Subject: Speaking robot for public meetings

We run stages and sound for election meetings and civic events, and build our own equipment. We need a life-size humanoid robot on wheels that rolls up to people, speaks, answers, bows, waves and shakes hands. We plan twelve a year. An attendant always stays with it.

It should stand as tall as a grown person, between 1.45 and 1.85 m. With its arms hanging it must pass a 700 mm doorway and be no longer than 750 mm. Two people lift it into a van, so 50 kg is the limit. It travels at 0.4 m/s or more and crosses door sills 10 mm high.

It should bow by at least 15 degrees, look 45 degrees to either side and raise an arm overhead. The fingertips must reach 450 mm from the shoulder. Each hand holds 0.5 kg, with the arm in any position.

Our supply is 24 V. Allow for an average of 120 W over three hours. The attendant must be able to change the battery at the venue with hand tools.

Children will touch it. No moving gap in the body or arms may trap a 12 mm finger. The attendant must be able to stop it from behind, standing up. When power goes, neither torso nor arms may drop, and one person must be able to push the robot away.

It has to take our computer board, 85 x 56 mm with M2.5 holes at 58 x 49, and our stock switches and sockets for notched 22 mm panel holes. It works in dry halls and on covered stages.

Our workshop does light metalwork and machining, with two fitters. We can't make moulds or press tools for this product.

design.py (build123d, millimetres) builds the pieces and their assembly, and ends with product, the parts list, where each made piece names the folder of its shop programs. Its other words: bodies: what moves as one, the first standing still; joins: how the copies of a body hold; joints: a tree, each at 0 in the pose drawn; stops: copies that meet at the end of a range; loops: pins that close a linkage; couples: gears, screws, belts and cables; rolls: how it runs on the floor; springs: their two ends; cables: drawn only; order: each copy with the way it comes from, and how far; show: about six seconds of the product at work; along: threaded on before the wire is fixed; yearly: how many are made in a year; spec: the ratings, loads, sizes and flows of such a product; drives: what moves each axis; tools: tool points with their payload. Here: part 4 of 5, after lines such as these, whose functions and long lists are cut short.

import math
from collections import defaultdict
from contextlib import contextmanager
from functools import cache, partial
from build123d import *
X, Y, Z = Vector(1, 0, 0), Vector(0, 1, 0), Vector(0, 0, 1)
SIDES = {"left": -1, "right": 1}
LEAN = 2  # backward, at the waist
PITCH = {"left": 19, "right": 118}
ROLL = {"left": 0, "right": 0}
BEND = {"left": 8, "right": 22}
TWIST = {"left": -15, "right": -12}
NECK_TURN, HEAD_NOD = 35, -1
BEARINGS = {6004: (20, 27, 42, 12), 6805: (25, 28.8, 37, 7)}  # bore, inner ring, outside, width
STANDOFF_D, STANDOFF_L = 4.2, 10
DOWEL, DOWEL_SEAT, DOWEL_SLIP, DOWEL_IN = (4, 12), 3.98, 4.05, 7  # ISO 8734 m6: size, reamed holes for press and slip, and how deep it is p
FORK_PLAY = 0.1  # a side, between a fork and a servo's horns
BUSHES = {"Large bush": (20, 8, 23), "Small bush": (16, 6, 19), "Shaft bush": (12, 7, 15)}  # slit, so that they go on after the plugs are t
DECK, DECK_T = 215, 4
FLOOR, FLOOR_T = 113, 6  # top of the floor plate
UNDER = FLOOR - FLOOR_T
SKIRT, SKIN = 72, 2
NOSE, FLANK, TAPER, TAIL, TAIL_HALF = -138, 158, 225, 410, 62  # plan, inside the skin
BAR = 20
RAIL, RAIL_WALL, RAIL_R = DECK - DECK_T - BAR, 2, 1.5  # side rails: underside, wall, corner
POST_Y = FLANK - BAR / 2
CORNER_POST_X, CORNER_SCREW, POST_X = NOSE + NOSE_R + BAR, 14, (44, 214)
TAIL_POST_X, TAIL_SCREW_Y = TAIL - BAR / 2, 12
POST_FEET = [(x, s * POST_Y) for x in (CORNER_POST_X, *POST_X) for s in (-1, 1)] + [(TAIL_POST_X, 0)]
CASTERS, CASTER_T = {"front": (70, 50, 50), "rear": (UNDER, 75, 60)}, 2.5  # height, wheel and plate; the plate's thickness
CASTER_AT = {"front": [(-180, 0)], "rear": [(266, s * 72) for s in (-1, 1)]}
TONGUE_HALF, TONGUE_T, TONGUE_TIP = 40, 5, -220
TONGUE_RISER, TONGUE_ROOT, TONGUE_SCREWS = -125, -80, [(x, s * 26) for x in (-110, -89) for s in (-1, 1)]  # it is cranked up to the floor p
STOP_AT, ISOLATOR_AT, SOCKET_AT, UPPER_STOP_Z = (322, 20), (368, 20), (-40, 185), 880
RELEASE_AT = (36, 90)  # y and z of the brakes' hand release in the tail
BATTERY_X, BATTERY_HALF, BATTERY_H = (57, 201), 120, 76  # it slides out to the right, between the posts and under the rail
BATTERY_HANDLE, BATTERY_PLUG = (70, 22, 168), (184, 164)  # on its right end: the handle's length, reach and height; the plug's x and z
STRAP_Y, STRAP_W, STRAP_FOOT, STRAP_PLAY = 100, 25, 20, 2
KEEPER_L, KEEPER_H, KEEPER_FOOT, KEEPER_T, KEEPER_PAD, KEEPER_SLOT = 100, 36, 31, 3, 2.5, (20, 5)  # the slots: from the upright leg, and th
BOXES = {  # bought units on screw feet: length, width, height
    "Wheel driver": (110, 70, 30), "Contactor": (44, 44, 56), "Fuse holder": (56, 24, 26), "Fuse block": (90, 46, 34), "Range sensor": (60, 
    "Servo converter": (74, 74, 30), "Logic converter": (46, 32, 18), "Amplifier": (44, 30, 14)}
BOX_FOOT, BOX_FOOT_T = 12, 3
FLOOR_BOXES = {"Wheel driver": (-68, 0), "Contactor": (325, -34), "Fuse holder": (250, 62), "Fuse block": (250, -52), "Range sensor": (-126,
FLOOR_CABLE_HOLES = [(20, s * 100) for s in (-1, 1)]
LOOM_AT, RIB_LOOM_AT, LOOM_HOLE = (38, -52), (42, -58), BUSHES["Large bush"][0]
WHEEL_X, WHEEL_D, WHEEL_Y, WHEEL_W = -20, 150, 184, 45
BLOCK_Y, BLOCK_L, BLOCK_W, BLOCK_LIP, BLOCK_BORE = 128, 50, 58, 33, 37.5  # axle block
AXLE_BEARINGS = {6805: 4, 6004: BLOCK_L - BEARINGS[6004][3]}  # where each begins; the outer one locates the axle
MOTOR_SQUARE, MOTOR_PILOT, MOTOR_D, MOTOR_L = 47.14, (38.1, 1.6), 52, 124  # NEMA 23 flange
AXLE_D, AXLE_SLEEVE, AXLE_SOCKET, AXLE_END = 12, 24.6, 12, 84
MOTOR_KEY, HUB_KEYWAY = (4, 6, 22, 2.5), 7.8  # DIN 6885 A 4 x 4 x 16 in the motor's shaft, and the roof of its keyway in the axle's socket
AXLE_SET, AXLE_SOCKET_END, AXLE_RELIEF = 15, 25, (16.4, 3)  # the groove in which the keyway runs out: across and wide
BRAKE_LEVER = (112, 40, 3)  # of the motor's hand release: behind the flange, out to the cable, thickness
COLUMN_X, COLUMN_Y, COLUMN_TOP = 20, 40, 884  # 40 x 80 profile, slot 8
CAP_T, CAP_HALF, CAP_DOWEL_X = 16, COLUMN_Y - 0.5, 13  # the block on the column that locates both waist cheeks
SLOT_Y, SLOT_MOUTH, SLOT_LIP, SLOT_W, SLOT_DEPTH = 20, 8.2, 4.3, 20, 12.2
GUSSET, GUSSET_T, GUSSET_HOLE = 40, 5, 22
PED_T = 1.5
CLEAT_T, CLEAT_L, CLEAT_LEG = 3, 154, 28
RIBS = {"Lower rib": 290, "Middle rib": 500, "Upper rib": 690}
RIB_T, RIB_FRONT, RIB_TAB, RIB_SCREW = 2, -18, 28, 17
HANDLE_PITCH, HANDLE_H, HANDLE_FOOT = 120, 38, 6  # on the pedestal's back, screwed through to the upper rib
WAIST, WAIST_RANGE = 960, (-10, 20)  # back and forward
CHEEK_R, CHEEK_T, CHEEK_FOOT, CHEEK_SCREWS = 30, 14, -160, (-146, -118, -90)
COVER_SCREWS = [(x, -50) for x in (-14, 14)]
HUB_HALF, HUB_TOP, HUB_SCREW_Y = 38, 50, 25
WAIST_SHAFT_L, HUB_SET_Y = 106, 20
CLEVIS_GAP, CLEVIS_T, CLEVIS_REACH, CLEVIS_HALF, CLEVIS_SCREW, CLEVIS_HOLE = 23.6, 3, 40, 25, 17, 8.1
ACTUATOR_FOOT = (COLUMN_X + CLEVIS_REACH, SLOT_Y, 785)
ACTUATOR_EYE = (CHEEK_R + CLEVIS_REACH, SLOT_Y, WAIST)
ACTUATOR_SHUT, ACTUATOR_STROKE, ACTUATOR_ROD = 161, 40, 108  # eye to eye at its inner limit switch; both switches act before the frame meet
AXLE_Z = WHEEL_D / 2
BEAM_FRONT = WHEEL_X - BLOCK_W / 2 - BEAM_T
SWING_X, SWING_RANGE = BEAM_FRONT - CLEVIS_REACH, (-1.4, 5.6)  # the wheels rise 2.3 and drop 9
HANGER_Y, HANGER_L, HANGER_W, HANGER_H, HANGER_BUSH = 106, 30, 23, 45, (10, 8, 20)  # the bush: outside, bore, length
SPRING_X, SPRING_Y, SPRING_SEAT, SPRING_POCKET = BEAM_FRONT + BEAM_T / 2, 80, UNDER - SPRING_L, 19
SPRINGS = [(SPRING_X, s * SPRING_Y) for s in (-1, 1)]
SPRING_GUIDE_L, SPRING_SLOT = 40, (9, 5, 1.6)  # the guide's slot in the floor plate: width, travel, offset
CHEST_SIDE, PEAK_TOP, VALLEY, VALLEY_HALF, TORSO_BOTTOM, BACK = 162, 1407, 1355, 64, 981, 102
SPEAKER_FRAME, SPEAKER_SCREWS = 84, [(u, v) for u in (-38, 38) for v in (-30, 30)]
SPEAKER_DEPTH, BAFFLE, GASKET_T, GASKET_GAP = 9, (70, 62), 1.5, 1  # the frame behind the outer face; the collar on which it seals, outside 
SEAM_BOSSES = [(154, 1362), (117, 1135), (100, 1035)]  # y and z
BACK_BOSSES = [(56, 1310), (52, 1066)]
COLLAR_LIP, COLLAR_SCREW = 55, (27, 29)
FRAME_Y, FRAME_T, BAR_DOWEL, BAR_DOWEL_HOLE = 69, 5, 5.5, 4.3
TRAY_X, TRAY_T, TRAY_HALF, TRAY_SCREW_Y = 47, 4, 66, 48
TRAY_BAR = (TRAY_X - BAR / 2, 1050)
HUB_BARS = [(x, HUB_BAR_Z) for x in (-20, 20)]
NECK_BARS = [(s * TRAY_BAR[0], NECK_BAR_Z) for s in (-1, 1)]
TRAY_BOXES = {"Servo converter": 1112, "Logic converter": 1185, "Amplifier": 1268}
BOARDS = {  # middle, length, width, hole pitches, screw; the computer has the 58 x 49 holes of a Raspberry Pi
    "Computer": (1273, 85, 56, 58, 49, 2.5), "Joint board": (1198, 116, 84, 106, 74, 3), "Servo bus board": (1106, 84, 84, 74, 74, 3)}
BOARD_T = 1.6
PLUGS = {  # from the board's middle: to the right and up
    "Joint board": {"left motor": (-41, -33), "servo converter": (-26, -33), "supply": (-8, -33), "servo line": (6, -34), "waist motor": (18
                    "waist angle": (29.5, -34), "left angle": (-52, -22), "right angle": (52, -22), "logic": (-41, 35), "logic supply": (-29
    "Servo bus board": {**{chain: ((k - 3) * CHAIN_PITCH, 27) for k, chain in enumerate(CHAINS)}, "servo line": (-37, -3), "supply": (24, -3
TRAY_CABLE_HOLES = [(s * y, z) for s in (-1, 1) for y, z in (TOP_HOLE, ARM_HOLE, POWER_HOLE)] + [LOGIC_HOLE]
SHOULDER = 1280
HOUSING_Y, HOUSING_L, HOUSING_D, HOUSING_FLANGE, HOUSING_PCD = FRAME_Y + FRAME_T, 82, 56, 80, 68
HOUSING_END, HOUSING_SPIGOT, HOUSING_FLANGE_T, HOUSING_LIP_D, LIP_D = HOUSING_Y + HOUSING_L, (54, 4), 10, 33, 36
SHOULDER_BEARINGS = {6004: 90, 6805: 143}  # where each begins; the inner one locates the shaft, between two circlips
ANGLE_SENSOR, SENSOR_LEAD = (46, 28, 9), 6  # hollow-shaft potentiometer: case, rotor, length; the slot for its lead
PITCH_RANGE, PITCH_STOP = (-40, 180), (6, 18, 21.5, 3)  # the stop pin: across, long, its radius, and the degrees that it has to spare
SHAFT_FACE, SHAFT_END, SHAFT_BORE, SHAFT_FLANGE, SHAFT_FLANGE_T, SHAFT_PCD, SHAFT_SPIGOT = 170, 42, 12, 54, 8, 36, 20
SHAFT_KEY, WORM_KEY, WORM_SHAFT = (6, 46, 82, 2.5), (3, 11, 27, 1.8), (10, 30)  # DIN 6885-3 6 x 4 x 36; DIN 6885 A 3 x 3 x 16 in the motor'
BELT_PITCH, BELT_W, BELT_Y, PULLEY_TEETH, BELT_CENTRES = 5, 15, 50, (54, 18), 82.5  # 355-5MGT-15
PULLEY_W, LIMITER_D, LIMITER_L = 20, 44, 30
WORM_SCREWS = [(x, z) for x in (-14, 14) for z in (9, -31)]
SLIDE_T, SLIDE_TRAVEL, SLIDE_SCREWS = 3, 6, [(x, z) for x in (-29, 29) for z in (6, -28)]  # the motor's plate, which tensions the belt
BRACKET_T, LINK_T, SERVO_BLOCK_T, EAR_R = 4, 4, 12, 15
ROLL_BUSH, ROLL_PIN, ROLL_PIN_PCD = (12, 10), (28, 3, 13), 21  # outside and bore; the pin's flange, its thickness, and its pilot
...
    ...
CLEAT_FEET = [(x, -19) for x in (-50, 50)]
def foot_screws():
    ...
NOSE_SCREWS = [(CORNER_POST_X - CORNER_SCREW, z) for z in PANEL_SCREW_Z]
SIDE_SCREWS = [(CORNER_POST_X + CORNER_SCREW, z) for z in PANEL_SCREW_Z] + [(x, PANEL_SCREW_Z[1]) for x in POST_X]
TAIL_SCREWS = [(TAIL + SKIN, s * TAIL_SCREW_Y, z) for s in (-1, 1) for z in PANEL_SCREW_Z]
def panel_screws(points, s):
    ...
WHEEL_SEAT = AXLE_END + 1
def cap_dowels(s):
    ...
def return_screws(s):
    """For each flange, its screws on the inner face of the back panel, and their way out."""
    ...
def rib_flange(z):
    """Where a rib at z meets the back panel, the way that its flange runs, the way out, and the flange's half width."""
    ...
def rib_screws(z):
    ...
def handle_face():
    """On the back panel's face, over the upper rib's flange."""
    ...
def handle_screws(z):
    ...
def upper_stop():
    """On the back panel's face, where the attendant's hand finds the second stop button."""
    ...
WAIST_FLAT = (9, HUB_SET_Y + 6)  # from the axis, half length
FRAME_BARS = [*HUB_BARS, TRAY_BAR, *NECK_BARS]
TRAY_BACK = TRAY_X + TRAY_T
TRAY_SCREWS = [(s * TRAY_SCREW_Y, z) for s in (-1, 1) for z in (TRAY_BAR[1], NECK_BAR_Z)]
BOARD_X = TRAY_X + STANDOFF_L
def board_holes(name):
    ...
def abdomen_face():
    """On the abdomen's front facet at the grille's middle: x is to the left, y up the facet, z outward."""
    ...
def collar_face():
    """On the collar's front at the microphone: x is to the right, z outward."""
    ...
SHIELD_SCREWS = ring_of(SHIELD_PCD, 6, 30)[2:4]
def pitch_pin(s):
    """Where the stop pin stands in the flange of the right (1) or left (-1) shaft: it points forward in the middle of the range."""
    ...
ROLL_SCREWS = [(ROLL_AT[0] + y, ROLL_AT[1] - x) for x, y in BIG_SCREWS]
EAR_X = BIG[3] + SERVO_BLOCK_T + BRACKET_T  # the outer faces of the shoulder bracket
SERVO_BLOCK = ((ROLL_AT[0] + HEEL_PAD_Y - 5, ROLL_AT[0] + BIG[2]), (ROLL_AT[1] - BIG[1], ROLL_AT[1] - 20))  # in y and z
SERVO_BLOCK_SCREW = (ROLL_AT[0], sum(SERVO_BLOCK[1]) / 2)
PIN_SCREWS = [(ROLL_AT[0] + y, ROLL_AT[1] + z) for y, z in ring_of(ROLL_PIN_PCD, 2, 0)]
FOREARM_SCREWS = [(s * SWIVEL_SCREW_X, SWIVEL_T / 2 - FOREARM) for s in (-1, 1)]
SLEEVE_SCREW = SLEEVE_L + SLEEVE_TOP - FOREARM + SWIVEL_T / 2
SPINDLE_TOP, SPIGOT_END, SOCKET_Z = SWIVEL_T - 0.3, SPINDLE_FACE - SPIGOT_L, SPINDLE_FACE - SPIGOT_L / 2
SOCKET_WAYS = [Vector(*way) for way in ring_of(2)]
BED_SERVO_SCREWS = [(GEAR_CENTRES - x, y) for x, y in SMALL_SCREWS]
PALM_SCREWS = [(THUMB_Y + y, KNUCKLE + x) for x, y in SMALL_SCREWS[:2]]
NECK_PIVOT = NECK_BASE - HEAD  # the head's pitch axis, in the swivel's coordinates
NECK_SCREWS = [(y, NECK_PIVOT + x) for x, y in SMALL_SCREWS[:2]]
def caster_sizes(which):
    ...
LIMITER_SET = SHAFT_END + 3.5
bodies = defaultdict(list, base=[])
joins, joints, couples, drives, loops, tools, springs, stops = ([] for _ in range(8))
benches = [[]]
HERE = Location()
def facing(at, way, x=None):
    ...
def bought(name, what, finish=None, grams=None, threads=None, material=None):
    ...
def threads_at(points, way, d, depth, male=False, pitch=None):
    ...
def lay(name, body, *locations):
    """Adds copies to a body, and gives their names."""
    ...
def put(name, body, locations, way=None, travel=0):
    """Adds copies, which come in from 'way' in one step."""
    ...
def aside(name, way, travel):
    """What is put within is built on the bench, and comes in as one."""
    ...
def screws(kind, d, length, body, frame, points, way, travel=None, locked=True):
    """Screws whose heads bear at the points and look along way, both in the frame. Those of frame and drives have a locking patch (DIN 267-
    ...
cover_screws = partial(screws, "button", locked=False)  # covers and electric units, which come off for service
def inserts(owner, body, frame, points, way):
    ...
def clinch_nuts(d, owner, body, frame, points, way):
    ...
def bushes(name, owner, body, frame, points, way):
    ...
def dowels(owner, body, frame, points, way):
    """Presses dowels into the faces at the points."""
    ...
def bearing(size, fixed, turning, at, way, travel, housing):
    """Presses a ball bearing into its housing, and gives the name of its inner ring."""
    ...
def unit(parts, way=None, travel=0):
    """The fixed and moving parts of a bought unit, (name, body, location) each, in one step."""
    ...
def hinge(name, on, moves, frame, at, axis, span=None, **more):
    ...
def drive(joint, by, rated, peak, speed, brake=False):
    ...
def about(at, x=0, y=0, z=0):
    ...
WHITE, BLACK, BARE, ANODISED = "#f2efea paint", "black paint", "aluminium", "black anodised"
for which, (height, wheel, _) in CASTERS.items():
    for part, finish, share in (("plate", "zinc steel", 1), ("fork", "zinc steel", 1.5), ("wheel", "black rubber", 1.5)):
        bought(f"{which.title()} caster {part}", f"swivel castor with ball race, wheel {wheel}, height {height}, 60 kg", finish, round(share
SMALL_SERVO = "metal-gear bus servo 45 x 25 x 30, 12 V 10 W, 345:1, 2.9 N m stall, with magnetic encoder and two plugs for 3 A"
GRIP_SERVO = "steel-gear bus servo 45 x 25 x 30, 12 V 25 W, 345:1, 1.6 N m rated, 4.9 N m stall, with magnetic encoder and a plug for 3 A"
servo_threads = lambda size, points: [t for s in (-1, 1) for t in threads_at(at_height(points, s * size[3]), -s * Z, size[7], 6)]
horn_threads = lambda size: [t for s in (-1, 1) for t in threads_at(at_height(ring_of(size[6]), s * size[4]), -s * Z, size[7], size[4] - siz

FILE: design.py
for name, what, finish, grams in (("Head servo", SMALL_SERVO, "black plastic", 52), ("Grip servo", GRIP_SERVO, ANODISED, 70)):
    bought(name, what, finish, grams, servo_threads(SMALL, SMALL_SCREWS))
    bought(f"{name} horn", what, BARE, 6, horn_threads(SMALL))
bought("Swivel servo", SMALL_SERVO + ", single shaft with 25T spline", "black plastic", 52, servo_threads(SMALL, SMALL_SCREWS))
bought("Swivel servo shaft", SMALL_SERVO + ", single shaft with 25T spline", "steel", 4)
for name, (d, *_) in BUSHES.items():
    bought(name, f"slit push-in cable grommet for a hole of {d}", "black rubber", 1, material="rubber")
bought("Battery pad", "self-adhesive EPDM strip 25 x 3", "black rubber", 12, material="rubber")
bought("Battery", "lithium iron phosphate battery 25.6 V 20 Ah with protection board, thermistor, handle and plug", "#27508f plastic", 4300)
for name, what, finish, grams in [
        ("Wheel driver", "two-channel brushless motor driver 24 V 2 x 8 A with brake outputs and RS-485", BARE, 280), ("Contactor", "DC contactor 24 V 50 A with coil diode and auxiliary contact", "black plastic", 180),
        ("Fuse holder", "fuse holder with 30 A fuse", "#b3261e plastic", 50), ("Range sensor", "ultrasonic range sensor 24 V 0.5 W, 0.03 to 4 m, 60 degrees, with RS-485", "black plastic", 30),
        ("Fuse block", "blade fuse block 32 V with five separate ways and a negative bus, fuses 20 A, 15 A, 10 A, 3 A and 1 A", "black plastic", 140), ("Servo converter", "DC converter 24 V to 12 V 25 A", BARE, 290),
        ("Logic converter", "DC converter 24 V to 5 V 5 A", BARE, 50), ("Amplifier", "USB audio amplifier 24 V 10 W with supply terminals and a 3.5 mm microphone socket", "black plastic", 25)]:
    bought(name, what, finish, grams)
panel_thread = threads_at([(0, 0, 0)], -Z, 22, 14, True, 1)
bought("Stop button", "emergency stop button 22 mm, latching mushroom head, normally closed, 24 V 5 A", "#d8204a plastic", 45, panel_thread)
bought("Main switch", "battery isolator switch 22 mm, 48 V 50 A, red key", "#d8204a plastic", 60, panel_thread)
bought("Charging socket", "charging socket 22 mm, 3 poles, 30 V 10 A", "black plastic", 25, panel_thread)
bought("Brake release", "pull-and-twist locking T-handle 22 mm with Bowden cable, 25 stroke", "#d8204a plastic", 110, panel_thread)
bought("Panel nut", "panel nut M22 x 1", "black plastic", 3, threads_at([(0, 0, 0)], Z, 22, 5, pitch=1))
bought("Computer", "single-board computer Raspberry Pi 4, 5 V 7 W, with heat sink and radio", "green plastic", 55)
bought("Loudspeaker", "loudspeaker 66 mm, 4 ohm 10 W", "black plastic", 150)
bought("Speaker gasket", f"self-adhesive foam ring {BAFFLE[0] - 1} x {BAFFLE[1]} x {GASKET_T}", "black rubber", 0.2, material="foam")
bought("Microphone", "electret microphone with adhesive pad and 3.5 mm plug", "black plastic", 35)
bought("Camera", "USB camera module 32 x 32, 5 V 1 W, with a 1.25 mm plug", "black plastic", 20, threads_at([(y, z - CAMERA_Z, 0) for y, z in CAMERA_SCREWS], Z, 2.5, 6))


def slot_nuts(points, out):
    put("Slot nut", "base", [facing(p, out, Z) for p in points], Z, COLUMN_TOP + 12 - min(p[2] for p in points))


def gussets(level, foot_screw):
    """Ties the column's two narrow faces to the floor plate or the deck."""
    for s in (-1, 1):
        frame = Pos(0, s * COLUMN_Y, level) * Rot(0, 0, 90 - 90 * s)
        slot_nuts([(0, s * COLUMN_Y, level + GUSSET_HOLE)], s * Y)
        put("Gusset", "base", frame, s * Y, 40)
        screws("button", 6, 16, "base", frame, [(0, GUSSET_T, GUSSET_HOLE)], Y)
        screws("button", 6, foot_screw, "base", frame, [(0, GUSSET_HOLE, GUSSET_T)], Z)


def caster(which, body, way):
    height, wheel, _ = CASTERS[which]
    axle = (caster_sizes(which)[3], 0, wheel / 2 - height)
    for x, y in CASTER_AT[which]:
        frame, title, name = Pos(x, y, height), which.title(), f"{'left' if y < 0 else 'right'} {which}" if y else which
        unit([(f"{title} caster plate", body, frame), (f"{title} caster fork", f"{name} fork", frame), (f"{title} caster wheel", f"{name} caster", frame * facing(axle, Y))], way, 30)
        hinge(f"{name} swivel", body, f"{name} fork", frame, (0, 0, -9), Z)
        hinge(f"{name} caster", f"{name} fork", f"{name} caster", frame, axle, Y)
    screws("button", 4, 6 if which == "front" else 8, body, HERE, at_height(caster_screws(which), height - CASTER_T), -Z)


def caster_tongue():
    with aside("tongue", -Z, 40):
        put("Caster tongue", "base", HERE)
        caster("front", "base", -Z)
    screws("button", 5, 10, "base", HERE, at_height(TONGUE_SCREWS, UNDER - TONGUE_T), -Z)


def battery_keeper(side, way):
    with aside(f"{side} battery keeper", way, 40):
        keeper = put("Battery keeper", "base", KEEPERS[side])
        joins.append([put("Battery pad", "base", KEEPERS[side], aim(KEEPERS[side], -Y), 10), keeper, "glue"])


def axle_frames(s):
    """The axle block's, and the axle's, which is turned until its set screw faces the hole in the block's back."""
    frame = facing((WHEEL_X, s * BLOCK_Y, AXLE_Z), s * Y, -s * Z)
    return frame, frame * Rot(0, 0, -90)


def wheel_drive(side, s):
    (frame, turn), body, wheel = axle_frames(s), "swing axle", f"{side} wheel"
    square, key_top = square_of(MOTOR_SQUARE, MOTOR_SQUARE), AXLE_SOCKET / 2 + MOTOR_KEY[0] - MOTOR_KEY[3]
    with aside(f"{side} wheel drive", X, 70):
        housing = put("Axle block", body, frame)
        rings = [bearing(6805, body, wheel, frame * Pos(0, 0, AXLE_BEARINGS[6805]), s * Y, 50, housing)]
        with aside(f"{side} axle", s * Y, 50):
            axle = put("Axle", wheel, turn)
            rings.append(bearing(6004, body, wheel, frame * Pos(0, 0, AXLE_BEARINGS[6004]), s * Y, 50, housing))
        joins.extend([ring, axle, "press"] for ring in rings)
        put("Bearing retainer", body, frame * Pos(0, 0, BLOCK_L), s * Y, 40)
        screws("button", 4, 10, body, frame, at_height(square, BLOCK_L + SKIN), Z)
        motor = unit([("Wheel motor", body, frame), ("Wheel motor shaft", wheel, turn)], -s * Y, 30)
        screws("cap", 4, 14, body, frame, at_height(square, -6), -Z)
        screws("set", 4, 6, wheel, turn, [(key_top + 6, 0, AXLE_SET)], X, 30)
        joins.append([put("Axle key", wheel, turn, aim(turn, X), 6), axle, "press"])
    hinge(wheel, body, wheel, frame, (0, 0, BLOCK_L / 2), s * Z)
    drive(wheel, motor, 7, 14, 384, True)
    return housing


def clevis(body, frame):
    put("Actuator clevis", body, frame, aim(frame, X), 20)
    screws("button", 6, 14, body, frame, [(CLEVIS_T, 0, s * CLEVIS_SCREW) for s in (-1, 1)], X)


def clevis_bolt(body, frame):
    half = CLEVIS_GAP / 2 + CLEVIS_T
    put("Clevis bolt", body, frame * facing((CLEVIS_REACH, half, 0), Y), aim(frame, Y), 45)
    put("Clevis nut", body, frame * facing((CLEVIS_REACH, half - 30, 0), -Y), aim(frame, -Y), 14)


def swing_axle(floor):
    body, forks = "swing axle", [facing((BEAM_FRONT, s * HANGER_Y, AXLE_Z), -s * Z, -X) for s in (-1, 1)]
    for side, s in SIDES.items():
        pivot = Pos(SWING_X, s * HANGER_Y, AXLE_Z)
        with aside(f"{side} hanger", -Z, 20):
            hanger = put("Axle hanger", "base", pivot)
            joins.append([put("Hanger bearing", "base", pivot * facing((0, -HANGER_BUSH[2] / 2, 0), Y), Y, HANGER_W + 2), hanger, "press"])
    screws("cap", 5, 16, "base", HERE, at_height(hanger_screws(), FLOOR), Z)
    hinge(body, "base", body, HERE, (SWING_X, 0, AXLE_Z), Y, list(SWING_RANGE))  # it drops when a castor stands on a sill
    with aside(body, -Z, 70):
        put("Axle beam", body, HERE)
        for fork in forks:
            clevis(body, fork)
        blocks = [wheel_drive(side, s) for side, s in SIDES.items()]
        screws("cap", 5, 35, body, HERE, at_depth(BEAM_FRONT, block_screws()), -X)
        coils = put("Axle spring", body, [Pos(*at, SPRING_SEAT) for at in SPRINGS], Z, 30)
    for fork in forks:
        clevis_bolt(body, fork)
    guides = put("Spring guide, thread lock", body, [Pos(*at, SPRING_SEAT + SPRING_GUIDE_L) for at in SPRINGS], Z, 55)
    springs.extend({"copy": coil, "from": [body, [*at, SPRING_SEAT]], "to": ["base", [*at, UNDER]]} for coil, at in zip(coils, SPRINGS))
    stops.extend({"joint": body, "at": angle, "between": [other, floor]} for angle, other in zip(SWING_RANGE, (blocks[0], guides[0])))


def wheel(side, s):
    (_, frame), body = axle_frames(s), f"{side} wheel"
    tyre = put("Wheel", body, frame, s * Y, 45)
    put("Wheel washer", body, frame * Pos(0, 0, WHEEL_SEAT), s * Y, 20)
    screws("cap", 5, 12, body, frame, [(0, 0, WHEEL_SEAT + 2)], Z)
    joins.append([put("Wheel cap", body, frame, s * Y, 25), tyre, "snap"])


def panel_unit(name, thickness, face=None):
    face = face or PANEL_UNITS[name]
    put(name, "base", face.location, face.z_dir, 45)
    put("Panel nut", "base", face.location * Pos(0, 0, -thickness - 5), -face.z_dir, 45)


def build_base():
    floor = put("Floor plate", "base", HERE)
    bushes("Large bush", floor, "base", HERE, at_height(FLOOR_CABLE_HOLES, FLOOR), Z)
    put("Column", "base", HERE, Z, 20)
    screws("button", 8, 20, "base", HERE, at_height(COLUMN_FEET, UNDER), -Z)
    gussets(FLOOR, 12)
    put("Corner post", "base", [Pos(CORNER_POST_X, s * POST_Y, FLOOR) for s in (-1, 1)], Z, 20)
    put("Side post", "base", [Pos(x, s * POST_Y, FLOOR) for x in POST_X for s in (-1, 1)], Z, 20)
    put("Tail post", "base", Pos(TAIL_POST_X, 0, FLOOR) * Rot(0, 0, 90), Z, 20)
    screws("cap", 5, 16, "base", HERE, at_height(POST_FEET, UNDER), -Z)
    caster_tongue()
    swing_axle(floor)
    caster("rear", "base", -Z)
    put("Battery strap", "base", [Pos(0, s * STRAP_Y, 0) for s in (-1, 1)], Z, 20)
    screws("button", 4, 8, "base", HERE, at_height(STRAP_SCREWS, FLOOR + SKIN), Z)
    battery_keeper("left", Z)
    screws("button", 4, 8, "base", KEEPERS["left"], at_height(KEEPER_SCREWS, KEEPER_T), Z)
    for name, (x, y) in FLOOR_BOXES.items():
        put(name, "base", Pos(x, y, FLOOR) * Rot(0, 0, 90), Z, 110)
    cover_screws(4, 8, "base", HERE, at_height(floor_box_screws(), FLOOR + BOX_FOOT_T), Z)
    put("Side rail", "base", [Pos(0, s * POST_Y, RAIL + BAR / 2) * Rot(90 - 90 * s, 0, 0) for s in (-1, 1)], Z, 20)
    with aside("deck", Z, COLUMN_TOP - FLOOR):
        deck = put("Deck", "base", HERE)
        clinch_nuts(6, deck, "base", HERE, at_height(GUSSET_FEET, DECK - DECK_T), -Z)
        bushes("Large bush", deck, "base", HERE, [(*LOOM_AT, DECK)], Z)
        panel_unit("Stop button", DECK_T)
        panel_unit("Main switch", DECK_T)
        for s in (-1, 1):
            out = calf_lean()[1]
            clinch_nuts(4, put("Foot cleat", "base", cleat_frame(s), Z, 20), "base", cleat_frame(s), [p - out * (PED_T + CLEAT_T) for p in foot_screws()], -out)
            screws("button", 4, 8, "base", cleat_frame(s), at_height(CLEAT_FEET, CLEAT_T), Z)
    screws("button", 5, 35, "base", HERE, at_height(DECK_SCREWS, DECK), Z)
    screws("button", 5, 12, "base", HERE, at_height(POST_FEET[-1:], DECK), Z)
    gussets(DECK, 14)
    put("Battery", "base", HERE, Y, BATTERY_HALF + FLANK + 10)
    battery_keeper("right", Y)
    put("Thumb screw", "base", [KEEPERS["right"] * Pos(x, y, KEEPER_T) for x, y in KEEPER_SCREWS], Z, 10)
    put("Front cover", "base", HERE, -X, 120)
    with aside("rear cover", X, 90):
        put("Rear cover", "base", HERE)
        panel_unit("Charging socket", SKIN)
        panel_unit("Brake release", SKIN)
    cover_screws(4, 10, "base", HERE, TAIL_SCREWS, X)
    for side, s in SIDES.items():
        put(f"{side.title()} side panel", "base", HERE, s * Y, 130)
        cover_screws(4, 10, "base", HERE, panel_screws(NOSE_SCREWS + SIDE_SCREWS, s), s * Y)
        wheel(side, s)


TORSO = about((0, 0, WAIST), y=LEAN)
EYE = spot(TORSO, ACTUATOR_EYE)
STRUT = (EYE - Vector(ACTUATOR_FOOT)).normalized()


def waist_cheek(side):
    s = SIDES[side]
    frame = facing((0, s * COLUMN_Y, WAIST), s * Y, -s * X)
    with aside(f"{side} cheek", s * Y, 20):
        ring = bearing(6004, "base", "torso", frame, -s * Y, 15, put("Waist cheek", "base", frame))
    screws("button", 6, 25, "base", frame, [(0, z, CHEEK_T) for z in CHEEK_SCREWS], Z)
    return ring


def build_pedestal():
    for name, z in RIBS.items():
        points = [(COLUMN_X, s * SLOT_Y, z + math.copysign(RIB_SCREW, rib_flange(z)[1].Z)) for s in (-1, 1)]
        slot_nuts(points, X)
        with aside(name.lower(), X, 60):
            shelf, out = put(name, "base", HERE), rib_flange(z)[2]
            clinch_nuts(4, shelf, "base", HERE, [p - out * RIB_T for p in rib_screws(z)], -out)
            if name == "Upper rib":
                clinch_nuts(6, shelf, "base", HERE, handle_screws(-PED_T - RIB_T), -out)
            bushes("Large bush", shelf, "base", HERE, [(*RIB_LOOM_AT, z + RIB_T * (points[0][2] > z))], Z)
        screws("button", 6, 12, "base", HERE, [Vector(p) + X * RIB_T for p in points], X)
    foot = Pos(COLUMN_X, *ACTUATOR_FOOT[1:])
    slot_nuts([tuple(spot(foot, 0, 0, s * CLEVIS_SCREW)) for s in (-1, 1)], X)
    clevis("base", foot)
    for s in (-1, 1):
        slot_nuts([(0, s * COLUMN_Y, WAIST + z) for z in CHEEK_SCREWS], s * Y)
    with aside("column cap", Z, 20):
        cap = put("Column cap", "base", HERE)
        for s in (-1, 1):
            dowels(cap, "base", HERE, cap_dowels(s), s * Y)
    screws("button", 8, 30, "base", HERE, at_height(COLUMN_FEET, COLUMN_TOP + CAP_T), Z)
    rings = [waist_cheek("left")]
    hub, eye = TORSO * facing((0, 0, WAIST), -Y, X), TORSO * Pos(CHEEK_R, *ACTUATOR_EYE[1:])
    with aside("waist hub", Y, 30):
        put("Waist hub", "torso", hub)
        clevis("torso", eye)
        shaft = put("Waist shaft", "torso", hub, -Y, 110)
        screws("set", 6, 16, "torso", hub, [(-WAIST_FLAT[0] - 16, 0, s * HUB_SET_Y) for s in (-1, 1)], -X, 25)
        for s in (-1, 1):
            put("Waist shim", "torso", hub * facing((0, 0, s * HUB_HALF), s * Z), aim(hub, s * Z), 20)
    rings.append(waist_cheek("right"))
    joins.extend([ring, shaft, "glue"] for ring in rings)  # retaining compound
    strut = lambda at: facing(at, STRUT, Y.cross(STRUT))
    actuator = unit([("Waist actuator", "actuator", strut(ACTUATOR_FOOT)), ("Waist actuator rod", "actuator rod", strut(EYE))], X, 60)
    clevis_bolt("base", foot)
    clevis_bolt("torso", eye)
    hinge("waist", "base", "torso", HERE, (0, 0, WAIST), -Y, [LEAN + end for end in WAIST_RANGE])
    hinge("actuator foot", "base", "actuator", HERE, ACTUATOR_FOOT, Y, [-4, 4])
    drawn = (EYE - Vector(ACTUATOR_FOOT)).length - ACTUATOR_SHUT
    joints.append({"name": "actuator stroke", "type": "slide", "on": "actuator", "moves": "actuator rod", "at": list(EYE - STRUT * 80), "axis": list(STRUT), "range": [-drawn, ACTUATOR_STROKE - drawn]})
    loops.append({"between": ["actuator rod", "torso"], "at": list(EYE), "axis": list(Y)})
    drive("waist", actuator, 49, 52, 15, True)
    with aside("pedestal", -X, 340):
        front = put("Pedestal front", "base", HERE)
        for side, s in SIDES.items():  # TIG, open outside corners, ground flush
            with aside(f"{side} pedestal side", s * Y, 30):
                sheet = put(f"{side.title()} pedestal side", "base", HERE)
                for points, out in return_screws(s):
                    clinch_nuts(4, sheet, "base", HERE, [p - out * PED_T for p in points], -out)
            joins.append([sheet, front, "weld"])
    for s in (-1, 1):
        cover_screws(4, 8, "base", cleat_frame(s), foot_screws(), calf_lean()[1])
    with aside("pedestal back", (X + Z * 0.5).normalized(), 170):
        put("Pedestal back", "base", HERE)
        panel_unit("Stop button", PED_T, upper_stop())
    for points, out in return_screws(-1) + return_screws(1):
        cover_screws(4, 6, "base", HERE, [p + out * PED_T for p in points], out)
    for z in RIBS.values():
        out = rib_flange(z)[2]
        cover_screws(4, 6, "base", HERE, [p + out * PED_T for p in rib_screws(z)], out)
    put("Handle", "base", handle_face().location, handle_face().z_dir, 20)
    screws("button", 6, 14, "base", HERE, handle_screws(HANDLE_FOOT), handle_face().z_dir, 50)
    for side, s in SIDES.items():  # for service they come off sideways, once the torso's shells are off
        put(f"{side.title()} waist cover", "base", HERE, s * Y, 70)
        cover_screws(4, 12, "base", HERE, [(x, s * (COLUMN_Y + CHEEK_T + 4), WAIST + z) for x, z in COVER_SCREWS], s * Y, 22)


def swivel(joint, fixed, turning, frame, angle, span):
    """The geared swivel of a wrist or the neck. Gives the frame of its spindle."""
    turn, inward, pinion = frame * Rot(0, 0, angle), aim(frame, Z), f"{joint} pinion"
    housing = put("Swivel housing", fixed, frame)
    dowels(housing, fixed, frame, [(GEAR_CENTRES, 0, SWIVEL_T)], Z)
    rings = [bearing(6805, fixed, turning, frame * Pos(0, 0, SWIVEL_LIP + k * BEARINGS[6805][3]), inward, 16, housing) for k in (0, 1)]
    with aside(f"{joint} spindle", -inward, 30):
        spindle = put("Swivel spindle", turning, turn)
        dowels(spindle, turning, turn, [(-SWIVEL_STOP[0], 0, SPINDLE_FACE + DOWEL_IN)], Z)
    joins.extend([ring, spindle, "press"] for ring in rings)
    gear = put("Swivel gear", turning, turn, inward, 15)
    screws("button", 3, 16, turning, turn, at_height(ring_of(GEAR_PCD, 3, 0), GEAR_TOP), Z)
    output = frame * Pos(GEAR_CENTRES, 0, 0) * Rot(0, 0, (180 - angle * GEAR_TEETH) / PINION_TEETH)
    driver = put("Swivel pinion", pinion, output, inward, 15)
    with aside(f"{joint} servo", inward, 30):
        put("Servo bed", fixed, frame)
        servo = unit([("Swivel servo", fixed, frame * Pos(GEAR_CENTRES, 0, BED_TOP + SMALL[3]) * Rot(0, 0, 180)), ("Swivel servo shaft", pinion, output)], inward, 20)
        screws("button", 2.5, 10, fixed, frame, at_height(BED_SERVO_SCREWS, BED_TOP - BED_ROOF), -Z)
    screws("button", 3, 10, fixed, frame, at_height(BED_SCREWS, SWIVEL_T + BED_T), Z)
    hinge(joint, fixed, turning, frame, (0, 0, 9), Z, span)
    hinge(pinion, fixed, pinion, frame, (GEAR_CENTRES, 0, BED_TOP + 5), Z)
    couples.append({"follows": pinion, "drive": joint, "ratio": -GEAR_TEETH / PINION_TEETH, "between": [driver, gear]})
    drive(joint, servo, 1.6, 4.5, 120)
    return turn


@contextmanager
def on_spindle(body, turn):
    """What is built within slips over a swivel's spindle, and is screwed to it from outside."""
    with aside(body, aim(turn, -Z), 30):
        yield
    for way in SOCKET_WAYS:
        screws("button", 3, 10, body, turn, [way * SOCKET_D / 2 + Z * SOCKET_Z], way, 22)


NECK = TORSO * facing((0, 0, NECK_BASE), -Z, Y)
HEAD_FRAME = TORSO * Pos(0, 0, HEAD) * Rot(0, 0, NECK_TURN) * Rot(0, HEAD_NOD, 0)


def neck(turn):
    put("Neck", "neck", turn)
    servo = unit([("Head servo", "neck", turn * facing((0, 0, NECK_PIVOT), X, Z)), ("Head servo horn", "head", HEAD_FRAME * facing((0, 0, 0), Y, Z))], aim(turn, -Z), 45)
    for s in (-1, 1):
        screws("button", 2.5, 8, "neck", turn, at_depth(s * CRADLE, NECK_SCREWS), s * X)
    hinge("head pitch", "neck", "head", HEAD_FRAME, (0, 0, 0), Y, [-20 - HEAD_NOD, 20 - HEAD_NOD])
    drive("head pitch", servo, 1, 2.9, 60)


def shoulder_frame(side):
    """The arm's pitch axis, turned with it; +y is outward."""
    return TORSO * Pos(0, 0, SHOULDER) * Rot(0, PITCH[side], 0) * Rot(0, 0, 90 - 90 * SIDES[side])


def shoulder_drive(side):
    s, body, motor_body = SIDES[side], f"{side} shoulder", f"{side} motor pulley"
    out, turn = s * Y, shoulder_frame(side) * facing((0, 0, 0), Y, Z)
    fixed, upright = (TORSO * facing((0, 0, SHOULDER), out, x) for x in (-X, -s * X))
    low, face = upright * Pos(0, -BELT_CENTRES, 0), HOUSING_Y + SLIDE_T
    with aside(f"{side} shoulder drive", out, 60):
        put("Frame side", "torso", TORSO * Pos(0, s * (FRAME_Y + FRAME_T / 2) - FRAME_T / 2, 0))
        with aside(f"{side} shoulder bearing", out, 40):
            housing = put("Shoulder housing", "torso", fixed)
            rings = [bearing(6805, "torso", body, fixed * Pos(0, 0, SHOULDER_BEARINGS[6805]), -out, 85, housing)]
        screws("cap", 5, 16, "torso", fixed, at_height(ring_of(HOUSING_PCD), HOUSING_Y + HOUSING_FLANGE_T), Z)
        put("Shoulder shield", "torso", TORSO * Pos(0, s * (HOUSING_END + SKIN / 2) - SKIN / 2, SHOULDER), out, 10)
        cover_screws(3, 6, "torso", fixed, at_height(SHIELD_SCREWS, HOUSING_END + SKIN), Z)
        with aside(f"{side} shoulder shaft", out, 130):  # pressed in while a tube backs the inner ring
            shaft = put("Shoulder shaft", body, turn)
            joins.append([put("Pitch stop pin", body, turn * facing((*pitch_pin(s), SHAFT_FACE), -Z), out, 20), shaft, "press"])
        rings.append(bearing(6004, "torso", body, fixed * Pos(0, 0, SHOULDER_BEARINGS[6004]), -out, 65, housing))
        joins.extend([ring, shaft, "press"] for ring in rings)
        clip = lay("Shaft circlip", body, turn)
        benches[-1].append({"put": clip, "in_place": "opened"})  # with circlip pliers
        joins.extend([[clip[0], shaft, "snap"], [put("Housing circlip", "torso", fixed, -out, 55), housing, "snap"]])
        key = lay("Pulley key", body, turn)
        benches[-1].append({"put": key, "path": [list(aim(turn, X) * 4), list(-out * 45)]})
        joins.append([key[0], shaft, "press"])
        unit([("Shoulder potentiometer", "torso", fixed), ("Shoulder potentiometer rotor", body, turn)], -out, 45)
        screws("set", 4, 12, "torso", fixed, [(ANGLE_SENSOR[0] / 2 + 12, 0, HOUSING_Y + HOUSING_FLANGE_T / 2)], X, 20)
        large = put("Shoulder pulley", body, turn, -out, 35)
        screws("set", 4, 6, body, turn, [(-BEARINGS[6004][0] / 2 - 6, 0, LIMITER_SET)], -X, 15)
        bushes("Shaft bush", shaft, body, turn, [(0, 0, SHAFT_END)], -Z)
        with aside(f"{side} shoulder motor", out, 40):
            motor = unit([("Shoulder motor", "torso", low * Pos(0, 0, face)), ("Shoulder motor shaft", motor_body, low * Pos(0, 0, face) * Rot(180, 0, 0))])
            put("Motor plate", "torso", low * Pos(0, 0, HOUSING_Y), -out, 35)
            screws("button", 4, 10, "torso", low, at_height(WORM_SCREWS, HOUSING_Y), -Z)
            small = put("Motor pulley", motor_body, low * Pos(0, 0, BELT_Y - (PULLEY_W - BELT_W) / 2), -out, 25)
            screws("set", 3, 5, motor_body, low, [(WORM_SHAFT[0] / 2 + WORM_KEY[0] - WORM_KEY[3] + 5, 0, BELT_Y + BELT_W / 2)], X, 12)
        belt = lay("Belt", "torso", upright * Pos(0, 0, BELT_Y))
        benches[-1].append({"put": belt, "in_place": "wound"})  # laid round the small pulley and slid onto the large one, with the motor slid up
        screws("button", 4, 8, "torso", low, at_height(SLIDE_SCREWS, face), Z)
    hinge(f"{side} shoulder pitch", "torso", body, fixed, (0, 0, HOUSING_Y + HOUSING_L / 2), s * Z, [end - PITCH[side] for end in PITCH_RANGE])
    hinge(motor_body, "torso", motor_body, low, (0, 0, face + 10), s * Z)
    couples.append({"follows": motor_body, "drive": f"{side} shoulder pitch", "between": [small, large], "belt": belt[0]})
    drive(f"{side} shoulder pitch", motor, 12.5, 18, 45, True)


def frame_bar(name, frame):
    bar = put(name, "torso", frame)
    for s in (-1, 1):
        dowels(bar, "torso", frame, [(BAR_DOWEL, s * FRAME_Y, BAR_DOWEL)], s * Y)


def frame_screws(s, bars):
    screws("cap", 5, 14, "torso", TORSO, [(x, s * (FRAME_Y + FRAME_T), z) for x, z in bars], s * Y)


def board_frame(name):
    return TORSO * facing((BOARD_X, 0, BOARDS[name][0]), X, Y)

def build_torso():
    back, up = aim(TORSO, X), aim(TORSO, Z)
    for k, (x, z) in enumerate(HUB_BARS, 1):
        with aside(f"hub bar {k}", up, 20):
            frame_bar("Hub bar", TORSO * Pos(x, 0, z) * Rot(0, 90, 0))
        screws("cap", 5, 30, "torso", TORSO, [(x, s * HUB_SCREW_Y, z + BAR / 2) for s in (-1, 1)], Z)
    shoulder_drive("left")
    frame_screws(-1, HUB_BARS)
    with aside("neck module", Y, 60):
        turn = swivel("neck yaw", "torso", "neck", NECK, -NECK_TURN, [NECK_TURN - 60, NECK_TURN + 60])
        with on_spindle("neck", turn):
            neck(turn)
        for k, (x, z) in enumerate(NECK_BARS, 1):
            way = X * math.copysign(1, x)
            with aside(f"neck bar {k}", aim(TORSO, way), 20):
                frame_bar("Cross bar", TORSO * Pos(x, 0, z))
            screws("cap", 3, 25, "torso", TORSO, [Vector(x, s * SWIVEL_SCREW_X, z) + way * BAR / 2 for s in (-1, 1)], way)
    frame_screws(-1, NECK_BARS)
    with aside("tray bar", Y, 30):
        frame_bar("Cross bar", TORSO * Pos(TRAY_BAR[0], 0, TRAY_BAR[1]))
    frame_screws(-1, [TRAY_BAR])
    shoulder_drive("right")
    frame_screws(1, FRAME_BARS)
    with aside("electronics", back, 50):
        tray = put("Electronics tray", "torso", TORSO)
        bushes("Small bush", tray, "torso", TORSO, at_depth(TRAY_BACK, TRAY_CABLE_HOLES), X)
        for name, (*_, screw) in BOARDS.items():
            frame = board_frame(name)
            posts = put("Computer standoff" if name == "Computer" else "Board standoff", "torso", [frame * Pos(u, v, -STANDOFF_L) for u, v in board_holes(name)], -back, 12)
            joins.extend([standoff, tray, "press"] for standoff in posts)
            put(name, "torso", frame, back, 20)
            cover_screws(screw, 6, "torso", frame, at_height(board_holes(name), BOARD_T), Z)
        for name, z in TRAY_BOXES.items():
            frame = TORSO * facing((TRAY_X, 0, z), -X, Y)
            put(name, "torso", frame, -back, 40)
            cover_screws(4, 8, "torso", frame, at_height(box_screws(name), BOX_FOOT_T), Z)
    screws("button", 4, 12, "torso", TORSO, at_depth(TRAY_BACK, TRAY_SCREWS), X)
    seams, belly = either_side(SEAM_BOSSES), TORSO * abdomen_face().location
    with aside("back", back, 120):
        upper = put("Upper back shell", "torso", TORSO)
        joins.append([put("Lower back shell", "torso", TORSO, -up, 20), upper, "glue"])
        inserts(upper, "torso", TORSO, at_height(either_side_y(COLLAR_SCREW), VALLEY + 14), Z)
    cover_screws(4, 8, "torso", TORSO, at_depth(TRAY_BACK + 4, either_side(BACK_BOSSES)), X, 60)
    with aside("front", -back, 120):
        abdomen = put("Abdomen shell", "torso", TORSO)
        inserts(abdomen, "torso", belly, at_height(SPEAKER_SCREWS, -SPEAKER_DEPTH), -Z)
        seat = belly * Pos(0, 0, -SPEAKER_DEPTH)
        joins.append([put("Speaker gasket", "torso", seat * Pos(0, 0, GASKET_GAP - GASKET_T), aim(belly, -Z), 60), abdomen, "glue"])
        put("Loudspeaker", "torso", seat, aim(belly, -Z), 60)
        screws("button", 3, 8, "torso", seat, at_height(SPEAKER_SCREWS, -2), -Z)
        joins.append([put("Speaker grille", "torso", belly, aim(belly, Z), 10), abdomen, "glue"])
        chest = put("Chest shell", "torso", TORSO, up, 60)
        joins.append([chest, abdomen, "glue"])
        inserts(chest, "torso", TORSO, at_depth(0, seams[:2]), X)
        inserts(abdomen, "torso", TORSO, at_depth(0, seams[2:]), X)
    cover_screws(3, 10, "torso", TORSO, at_depth(4, seams), X, 80)
    collar = put("Collar", "torso", TORSO, up, 150)
    cover_screws(3, 8, "torso", TORSO, at_height(either_side_y(COLLAR_SCREW), VALLEY + 17), Z, 50)
    face = TORSO * collar_face().location
    joins.append([put("Microphone", "torso", face, aim(face, Z), 10), collar, "glue"])


def build_head():
    frame, seams = HEAD_FRAME, either_side(HELMET_BOSSES)
    ahead = aim(frame, -X)
    with aside("head bracket", aim(frame, Z), 30):
        clinch_nuts(4, put("Head bracket", "head", frame), "head", frame, at_height(HELMET_SCREWS, HEAD_PLATE - HEAD_PLATE_T), -Z)
        put("Camera", "head", frame * facing((HEAD_PLATE_X[0] - HEAD_PLATE_T, 0, CAMERA_Z), -X, -Y), ahead, 10)
        cover_screws(2.5, 6, "head", frame, at_depth(HEAD_PLATE_X[0], CAMERA_SCREWS), X)
    for s in (-1, 1):
        screws("button", 2.5, 5, "head", frame, [(u, s * (SMALL[4] + FORK_PLAY + HEAD_PLATE_T), v) for u, v in ring_of(SMALL[6])], s * Y)
    put("Helmet back", "head", frame, -ahead, 60)
    screws("button", 4, 16, "head", frame, at_height(HELMET_SCREWS, HEAD_PLATE + SHELF_T), Z)
    with aside("face", ahead, 90):
        front = put("Helmet front", "head", frame)
        inserts(front, "head", frame, at_depth(HELMET_X, seams), X)
        joins.append([put("Visor", "head", frame, ahead, 90), front, "glue"])
    cover_screws(3, 10, "head", frame, at_depth(HELMET_X + 4, seams), X, 60)


def hand(side, turn):
    palm, thumb, fingers, down = f"{side} hand", f"{side} thumb", f"{side} fingers", aim(turn, -Z)
    frame = put("Palm frame", palm, turn)
    inserts(frame, palm, turn, [(0, -BAND_D / 2, CUFF_SCREW_Z)], -Y)
    pivot = turn * facing((0, THUMB_Y, KNUCKLE), X, Z)
    servo = unit([("Grip servo", palm, pivot), ("Grip servo horn", thumb, pivot)], down, 50)
    for s in (-1, 1):
        screws("button", 2.5, 8, palm, turn, at_depth(s * CRADLE, PALM_SCREWS), s * X)
    driver = put("Thumb", thumb, turn, down, 40)
    for s in (-1, 1):
        screws("button", 2.5, 6, thumb, turn, [(s * (SMALL[4] + KNUCKLE_T - HORN_SINK), THUMB_Y + u, KNUCKLE + v) for u, v in ring_of(SMALL[6])], s * X)
    for x in PAD_X:
        joins.append([put("Thumb pad", thumb, turn * Pos(x, 0, 0), aim(turn, Y), 20), driver, "glue"])
    with aside(fingers, aim(turn, Y), 30):
        comb = put("Finger plate", fingers, turn)
        joins.extend([finger, comb, "glue"] for finger in put("Finger", fingers, [turn * Pos(x - FINGER_W / 2, 0, 0) for x in FINGER_X], down, 70))
    joins.append([put("Finger pin", palm, turn * facing((-FINGER_PIN_L / 2, FINGER_Y, KNUCKLE), X), aim(turn, X), FINGER_PIN_L + 5), frame, "press"])
    put("Cuff", palm, turn, -down, 125)
    cover_screws(3, 8, palm, turn, [(0, -CUFF_D / 2, CUFF_SCREW_Z)], -Y)
    hinge(f"{side} grip", palm, thumb, turn, (0, THUMB_Y, KNUCKLE), -X, list(GRIP_RANGE))
    hinge(fingers, palm, fingers, turn, (0, FINGER_Y, KNUCKLE), -X, [-angle for angle in GRIP_RANGE[::-1]])
    couples.append({"follows": fingers, "drive": f"{side} grip", "ratio": -1, "between": [comb, driver]})
    drive(f"{side} grip", servo, 1.6, 4.9, 90)
    tools.append({"on": comb, "at": list(spot(turn, 0, FINGER_FACES[0], -170)), "payload_kg": 0.5})


def arm_frames(side):
    """Shoulder, upper arm, elbow, forearm and wrist. The first two have +y outward, the others +y to the right."""
    s = SIDES[side]
    upper = shoulder_frame(side) * about((0, *ROLL_AT), x=ROLL[side])
    elbow = upper * Pos(0, ARM_Y, -UPPER_ARM) * Rot(0, 0, 90 - 90 * s)
    fore = elbow * Rot(0, BEND[side], 0)
    return shoulder_frame(side), upper, elbow, fore, fore * Pos(0, 0, -FOREARM)


def forearm_plate(body, fore, u):
    put("Forearm plate", body, fore * Pos(0, u * (BIG[4] + FOREARM_T / 2) - FOREARM_T / 2, 0), aim(fore, -Z), 20)
    screws("button", 3, 6, body, fore, [(x, u * (BIG[4] + FOREARM_T), z) for x, z in ring_of(BIG[6])], u * Y)


def build_arm(side, s):
    shoulder, upper, elbow, fore, wrist = arm_frames(side)
    bracket, link, forearm = f"{side} shoulder", f"{side} upper arm", f"{side} forearm"
    with aside(f"{side} shoulder bracket", s * Y, 20):
        put("Shoulder bracket", bracket, shoulder)
        servo_block = put("Servo block", bracket, shoulder, s * Y, 40)
        screws("button", 4, 12, bracket, shoulder, at_depth(EAR_X, [SERVO_BLOCK_SCREW]), X)
        for at, way in (((SERVO_BLOCK[0][1], REST_Z), Y), ((ROLL_AT[0] + HEEL_PAD_Y, SERVO_BLOCK[1][1]), Z)):
            joins.append([put("Rest pad", bracket, shoulder * facing((BIG[4] + LINK_T / 2, *at), -way), aim(shoulder, way), 10), servo_block, "glue"])
    screws("cap", 4, 12, bracket, shoulder, [(x, SHAFT_FACE + BRACKET_T, z) for x, z in ring_of(SHAFT_PCD)], Y)
    bushes("Shaft bush", next(copy for copy in bodies[bracket] if copy.startswith("Shoulder shaft")), bracket, shoulder, [(0, SHAFT_FACE + BRACKET_T, 0)], Y)
    roll, axis = facing((0, *ROLL_AT), X, -Z), facing((0, 0, 0), Y, Z)
    with aside(link, aim(upper, Y), 60):
        roll_servo = unit([("Arm servo", bracket, shoulder * roll), ("Arm servo horn", link, upper * roll)])
        for name, u in (("Front arm link", -1), ("Rear arm link", 1)):
            with aside(f"{side} {name.lower()}", aim(upper, u * X), 10):
                plate = put(name, link, upper)
                joins.append([put("Roll bearing", link, upper * facing((u * BIG[4], *ROLL_AT), u * X), aim(upper, u * X), 6), plate, "press"])
            screws("button", 3, 8, link, upper, [(u * (BIG[4] + LINK_T), ROLL_AT[0] + y, ROLL_AT[1] + z) for y, z in ring_of(BIG[6])], u * X)
        servo = unit([("Arm servo", link, elbow * axis), ("Arm servo horn", forearm, fore * axis)], aim(elbow, -Z), 10)
        screws("button", 3, 8, link, elbow, at_height(BIG_END_SCREWS, BIG[1] + LINK_T), Z)
        with aside(f"{side} elbow cover", aim(elbow, -Z), 100):
            inserts(put("Elbow cover", link, elbow), link, elbow, at_height(ELBOW_SCREWS, BIG[1]), Z)
        cover_screws(3, 8, link, elbow, at_height(ELBOW_SCREWS, BIG[1] + LINK_T), Z)
        for u in (-1, 1):
            seat = elbow * facing((ELBOW_BUFFER[0], u * BIG[3], ELBOW_BUFFER[1]), u * Y)
            put("Elbow buffer", link, seat, aim(seat, Z), 15)
            screws("button", 3, 10, link, seat, [(0, 0, BUFFER_SEAT)], Z, 16)
    for u in (-1, 1):
        put("Roll pin", bracket, shoulder * facing((u * EAR_X, *ROLL_AT), -u * X, Y), aim(shoulder, u * X), 15)
        screws("button", 3, 8, bracket, shoulder, at_depth(u * (EAR_X + ROLL_PIN[1]), PIN_SCREWS), u * X)
    screws("cap", 3, 20, bracket, shoulder, at_depth(EAR_X, ROLL_SCREWS), X)
    hinge(f"{side} shoulder roll", bracket, link, shoulder, (0, *ROLL_AT), X, [-ROLL[side], 90 - ROLL[side]])
    drive(f"{side} shoulder roll", roll_servo, 7, 16, 45, True)  # the brake holds 10.7 N m at the joint
    forearm_plate(forearm, fore, -1)
    with aside(forearm, aim(fore, Y), 30):
        turn = swivel(f"{side} wrist", forearm, f"{side} hand", wrist, TWIST[side], [-90 - TWIST[side], 90 - TWIST[side]]) * Rot(0, 0, 90 - 90 * s)
    wrist_screws = lambda u: screws("button", 3, 8, forearm, fore, [(x, u * (BIG[4] + FOREARM_T), z) for x, z in FOREARM_SCREWS], u * Y)
    wrist_screws(-1)
    forearm_plate(forearm, fore, 1)
    wrist_screws(1)
    sleeve = fore * Pos(0, 0, -SLEEVE_TOP - SLEEVE_L)
    with aside(f"{side} sleeve", aim(fore, -Z), 230):
        hard = put("Forearm sleeve", forearm, sleeve)
        joins.append([put("Elbow gaiter", forearm, fore * Pos(0, 0, -GAITER_TOP - GAITER_L), aim(fore, Z), 20), hard, "glue"])
    cover_screws(3, 8, forearm, sleeve, [(SLEEVE_D / 2, 0, SLEEVE_SCREW)], X)
    with on_spindle(f"{side} hand", turn):
        hand(side, turn)
    hinge(f"{side} elbow", link, forearm, elbow, (0, 0, 0), Y, [-BEND[side], 90 - BEND[side]])  # cap and sleeve leave room for 90
    drive(f"{side} elbow", servo, 7, 16, 60, True)
    cap = upper * Rot(0, 0, 90 - 90 * s)
    with aside(f"{side} cap", aim(upper, Y), 130):
        hard = put(f"{side.title()} shoulder cap", link, cap)
        joins.append([put("Shoulder flap", link, upper, aim(upper, Z), 50), hard, "glue"])
    cover_screws(4, 8, link, cap, [(BIG[4] + LINK_T + 4, s * ARM_Y, z) for z in CAP_SCREW_Z], X, 30)


build_base()
build_pedestal()
build_torso()
build_head()
for side, s in SIDES.items():
    build_arm(side, s)


# ================================================================ cables
# Rails
#   Battery, 25.6 V 20 Ah: from its plug, plus to the 30 A fuse, then the main switch; minus to the fuse block's bus, where every rail returns.
#   Charging, 29 V 5 A: from the socket through a 10 A fuse of the block to the 30 A fuse, so it charges with the main switch off.
#   Logic, 24 V 2 A: from the main switch through a 3 A fuse, up the column and across the joint board to the logic converter and the amplifier. It stays on when a stop button is struck.
#   Stop circuit, 24 V 0.2 A: from the main switch through a 1 A fuse and both stop buttons in series to the contactor's coil, and from the coil back to the negative bus.
#   Motors, 24 V 30 A: from the main switch through the contactor; a 15 A fuse feeds the wheel driver, and a 20 A fuse the joint board and the servo converter (14 A), on cores of 2.5 mm2.
#   Servos, 12 V 25 A: from the servo converter on cores of 2.5 mm2 to the servo bus board, and through its relay to seven chains, each fused for its weakest plug:
#     each roll and each elbow servo with its brake (3.5 A), on plugs for 5 A behind 4 A; each wrist with its grip (2.9 A) and the neck (1.7 A), on plugs for 3 A behind 3 A.
#   Arm braking, 12 V 0.1 A: the relay's coil, through the contactor's auxiliary contact. When the contactor drops, the relay shorts the servos' rail, and the brakes of rolls and elbows close.
#   5 V 5 A: from the logic converter to the computer (3 A). The computer's USB feeds the camera and the joint board's controller, which also has a regulator on the motor rail.
# Loads
#   Wheel motors with their encoders and brakes, 2 x 5 A peak: wheel driver, one lead each through the floor plate. An RS-485 lead joins the driver to the joint board.
#     The T-handle in the tail frees both brakes without power; their monitoring switches, in the same leads, keep the driver off until it is let back.
#   Range sensor: supply and RS-485 from the wheel driver's terminals. The controller stops the wheels when something stands within 0.5 m ahead.
#   Waist actuator, limited to 2 A: bridge 3 of the joint board, by a lead across the waist. Its potentiometer has a lead of its own beside that one.
#   Shoulder motors, limited to 2 x 2 A: bridges 1 and 2 of the joint board. The potentiometer on each shoulder shaft has a lead of its own.
#   Roll servos with their encoders and brakes: one lead each through the shoulder shaft. Elbow servos: a second one, with a loop at the roll axis.
#   Wrist and grip servos: a third one, with loops at roll and elbow, and on through the wrist spindle.
#   Neck and head servos: one chain, through the neck spindle beside the camera's lead.
#   Microphone and loudspeaker: amplifier.
# The servos' leads pass the bores of shafts and spindles with their crimped contacts, and take their plugs' housings after. Each lead but the heavy cores is drawn as one round cable, and without its plugs

cables = []
RED, DARK, GREY, ORANGE = "#b3261e plastic", "black rubber", "grey plastic", "#d9772b plastic"
CORE, BIG_LEAD, SMALL_LEAD = 3.6, 3.8, 3  # one core of 2.5 mm2; three of 0.5 mm2, for the plugs of 5 A; three of 0.33 mm2, for those of 3 A


def lead(d, finish, *runs):
    """A cable through runs of (body, frame, points). At each point it heads from the one before to the one after."""
    way = [(body, spot(frame, p)) for body, frame, points in runs for p in points]
    heading = lambda k: sum(((way[j + 1][1] - way[j][1]).normalized() for j in (k - 1, k) if 0 <= j < len(way) - 1), Vector()).normalized()
    cables.append({"d": d, "finish": finish, "through": [[body, list(p), list(heading(k))] for k, (body, p) in enumerate(way)]})


def plug(board, name, above=2):
    y, z = PLUGS[board][name]
    return (BOARD_X + BOARD_T + above, y, BOARDS[board][0] + z)


def through_swivel(y):
    """Round the swivel's servo, and into its gear."""
    return [(-23, y, 43), (-15, y, 33.5), (-5, y, 31.5), (0, y, 24), (0, y, 14)]


def base_cables():
    on = lambda *points: ("base", HERE, points)
    rear, (kx, ky), (fx, fy), (bx, by) = BATTERY_X[1], FLOOR_BOXES["Contactor"], FLOOR_BOXES["Fuse holder"], FLOOR_BOXES["Fuse block"]
    (sx, sy), (ix, iy), (lx, ly), (dx, _), (px, pz) = STOP_AT, ISOLATOR_AT, LOOM_AT, FLOOR_BOXES["Wheel driver"], BATTERY_PLUG
    lane, stem, (length, width, height) = BATTERY_HALF + 12, DECK - 42, BOXES["Fuse block"]
    left, right = by - length / 2, by + length / 2
    lead(5, RED, on((px + 8, lane - 4, pz - 5), (rear + 12, lane - 5, pz - 5), (fx - 14, fy + 48, 157), (fx - 4, fy + 24, 150), (fx - 2, fy + 14, FLOOR + 26)))
    lead(5, DARK, on((px + 8, lane - 4, pz + 4), (rear + 12, lane - 5, pz + 4), (fx - 18, fy + 40, 168), (fx - 16, 20, 166), (bx - 12, by + 34, 158), (bx - 10, by + 24, FLOOR + height)))
    lead(5, RED, on((fx + 12, fy - 8, 124), (fx + 60, fy - 12, 126), (ix - 18, iy + 14, 134), (ix, iy + 5, 154), (ix, iy + 4, stem)))
    lead(5, RED, on((ix - 4, iy - 3, stem), (ix - 6, iy - 4, 160), (ix - 20, iy - 8, 147), (kx + 11, ky + 36, 144), (kx + 9, ky + 22, 144)))
    lead(5, RED, on((kx - 22, ky - 10, 130), (bx + width / 2, ky - 10, 130)))
    lead(2, DARK, on((kx - 22, ky + 4, 140), (bx + width / 2, ky + 4, 140)))  # the coil's return
    lead(3, RED, on((ix + 4, iy - 2, stem), (ix + 4, iy - 2, 148), (ix - 16, iy - 6, 128), (kx - 25, 8, 124), (bx + 36, right - 4, 126), (bx + width / 2, right - 8, 126)))
    lead(3, ORANGE, on((bx + 5, right, 134), (bx + 9, right + 14, 136), (sx - 32, sy, 146), (sx - 9, sy, 157), (sx - 4, sy, stem)))
    lead(5, DARK, on((TAIL + SKIN - 42, *SOCKET_AT), (kx, SOCKET_AT[0] - 4, SOCKET_AT[1]), (bx + 40, by - 4, 182), (bx + 16, by - 8, 168), (bx + 10, by - 10, FLOOR + height)))
    lead(4, RED, on((bx - 7, right, 126), (fx - 7, fy - 28, 126)))
    lead(7, DARK, on((bx - 12, left, 122), (bx - 17, left - 18, 123), (rear + 10, -lane, 124), (150, -lane, 124), (20, -lane, 124), (dx + 28, -116, 128), (dx + 14, -84, 134), (dx + 12, -55, 130)))
    for x, y in FLOOR_CABLE_HOLES:
        s = math.copysign(1, y)
        lead(6, GREY, on((dx + 27, s * 55, 125), (dx + 29, s * 74, 126), (x - 40, y - s * 5, 130), (x - 14, y, 131), (x, y, FLOOR), (x + 4, y - s * 2, 92)),
             ("swing axle", HERE, [(x + 7, y - s * 16, 78), (x, y - s * 33, AXLE_Z), (WHEEL_X + 24, y - s * 40, AXLE_Z)]))
    behind, reach, t = BRAKE_LEVER  # one Bowden cable draws both release levers together: its sheath bears on the right one, and its wire holds the left
    (ry, rz), lever_x, lever_y = RELEASE_AT, WHEEL_X + reach, BLOCK_Y - behind
    lead(5, DARK, on((TAIL + SKIN - 42, ry, rz), (320, 22, 96), (240, 14, 99), (150, 40, 96), (84, 64, 86)), ("swing axle", HERE, [(44, 56, 78), (lever_x + 3, 34, AXLE_Z), (lever_x, lever_y + t / 2, AXLE_Z)]))
    lead(1.5, "steel", ("swing axle", HERE, [(lever_x, s * (lever_y - t / 2), AXLE_Z) for s in (1, -1)]))
    lead(3, GREY, on((FLOOR_BOXES["Range sensor"][0] + 8, 0, 124), (dx - 35, 0, 124)))

    def loom(u, v):
        """Through the deck and the ribs, u and v off the loom's middle."""
        return [(x + u, y + v, z) for x, y, z in [(lx - 1, ly - 12, 174), (lx, ly, DECK - 10), (lx, ly, DECK + 15), *[(*RIB_LOOM_AT, z + k) for z in RIBS.values() for k in (-25, 25)]]]

    def up_the_column(d, finish, start, u, v, end):
        """One lead of the loom, with a bow in the pedestal that pays out as the torso bends."""
        bow = [(x + u, y + v, z) for x, y, z in [(46, -80, 756), (50, -108, 800), (46, -78, 846), (43, -47, 890), (52, -44, 924), (70, -44, 954)]]
        lead(d, finish, on(*start, *loom(u, v), *bow), ("torso", TORSO, [(x + u, y + v, z) for x, y, z in [(70, -42, 986), (58, -38, 1014), (66, -32, 1046)]] + end))

    along_lane = lambda z, y: [(rear + 14, -lane, z), (150, -lane, z), (lx + 30, -lane, z), (lx + 2, y, z + 4)]
    up_the_column(8, DARK, [(bx, left, 132), (bx - 7, left - 20, 134), *along_lane(138, -106)], 4, 0, [(90, -22, 1085), (92, -10, 1130), plug("Joint board", "supply", 5)])
    up_the_column(4, RED, [(bx + 12, left, 138), (bx + 3, left - 22, 142), *along_lane(148, -108)], -1, -5.3,
                  [(88, -34, 1085), (92, -36, 1150), (90, -31, 1205), (78, -29, 1229), plug("Joint board", "logic supply", 5)])
    up_the_column(4, GREY, [(dx + 35, -46, 130), (dx + 44, -56, 140), (-4, -68, 160), (lx - 18, -72, 164)], -1, 5.3,
                  [(84, -28, 1088), (87, -27, 1150), (85, -29, 1198), (75, -31, 1218), plug("Joint board", "wheel line", 3)])
    up_the_column(3, ORANGE, [(kx - 22, ky - 16, 154), (bx + 20, left + 14, 156), (bx - 6, left - 18, 156), *along_lane(155, -108)], -4.8, -1.7, [(74, -37, 1072), plug("Servo bus board", "relay", 4)])
    for start, z, u, v, k in (([(sx - 10, sy - 2, stem + 8), (sx - 26, sy - 14, stem + 6), (kx - 40, ky - 10, 170)], 163, -4.6, 1.2, -3),  # out to the upper stop button, and back to the coil
                              ([(kx - 22, ky - 8, 160), (kx - 40, ky - 12, 161)], 160, -6, 3.2, 3)):
        lead(2, ORANGE, on(*start, (bx + 14, left + 14, z + 1), (bx - 8, left - 16, z + 1), *along_lane(z, -106), *loom(u, v), (56, -56 + k, 790), (84 + k, -48, 850 - k)),
             ("base", upper_stop().location, [(k, -26, -34), (k, -10, -34)]))
    lead(5, GREY, ("actuator", facing(ACTUATOR_FOOT, STRUT, Y.cross(STRUT)), [(0, -55, 68), (0, -70, 68), (2, -88, 82), (4, -86, 104), (10, -58, 126), (12, -38, 150), (12, -32, 176)]),
         ("torso", TORSO, [(66, -12, 990), (58, -8, 1016), (68, -4, 1046), (90, 10, 1090), (90, 16, 1135), plug("Joint board", "waist motor", 3)]))
    lead(3, GREY, ("actuator", facing(ACTUATOR_FOOT, STRUT, Y.cross(STRUT)), [(0, -56, 50), (2, -72, 53), (8, -88, 80), (10, -86, 104), (16, -58, 126), (18, -38, 150), (16, -27, 176)]),
         ("torso", TORSO, [(67, -6, 990), (58, -2, 1016), (68, 2, 1046), (90, 17, 1090), (90, 27, 1135), plug("Joint board", "waist angle")]))
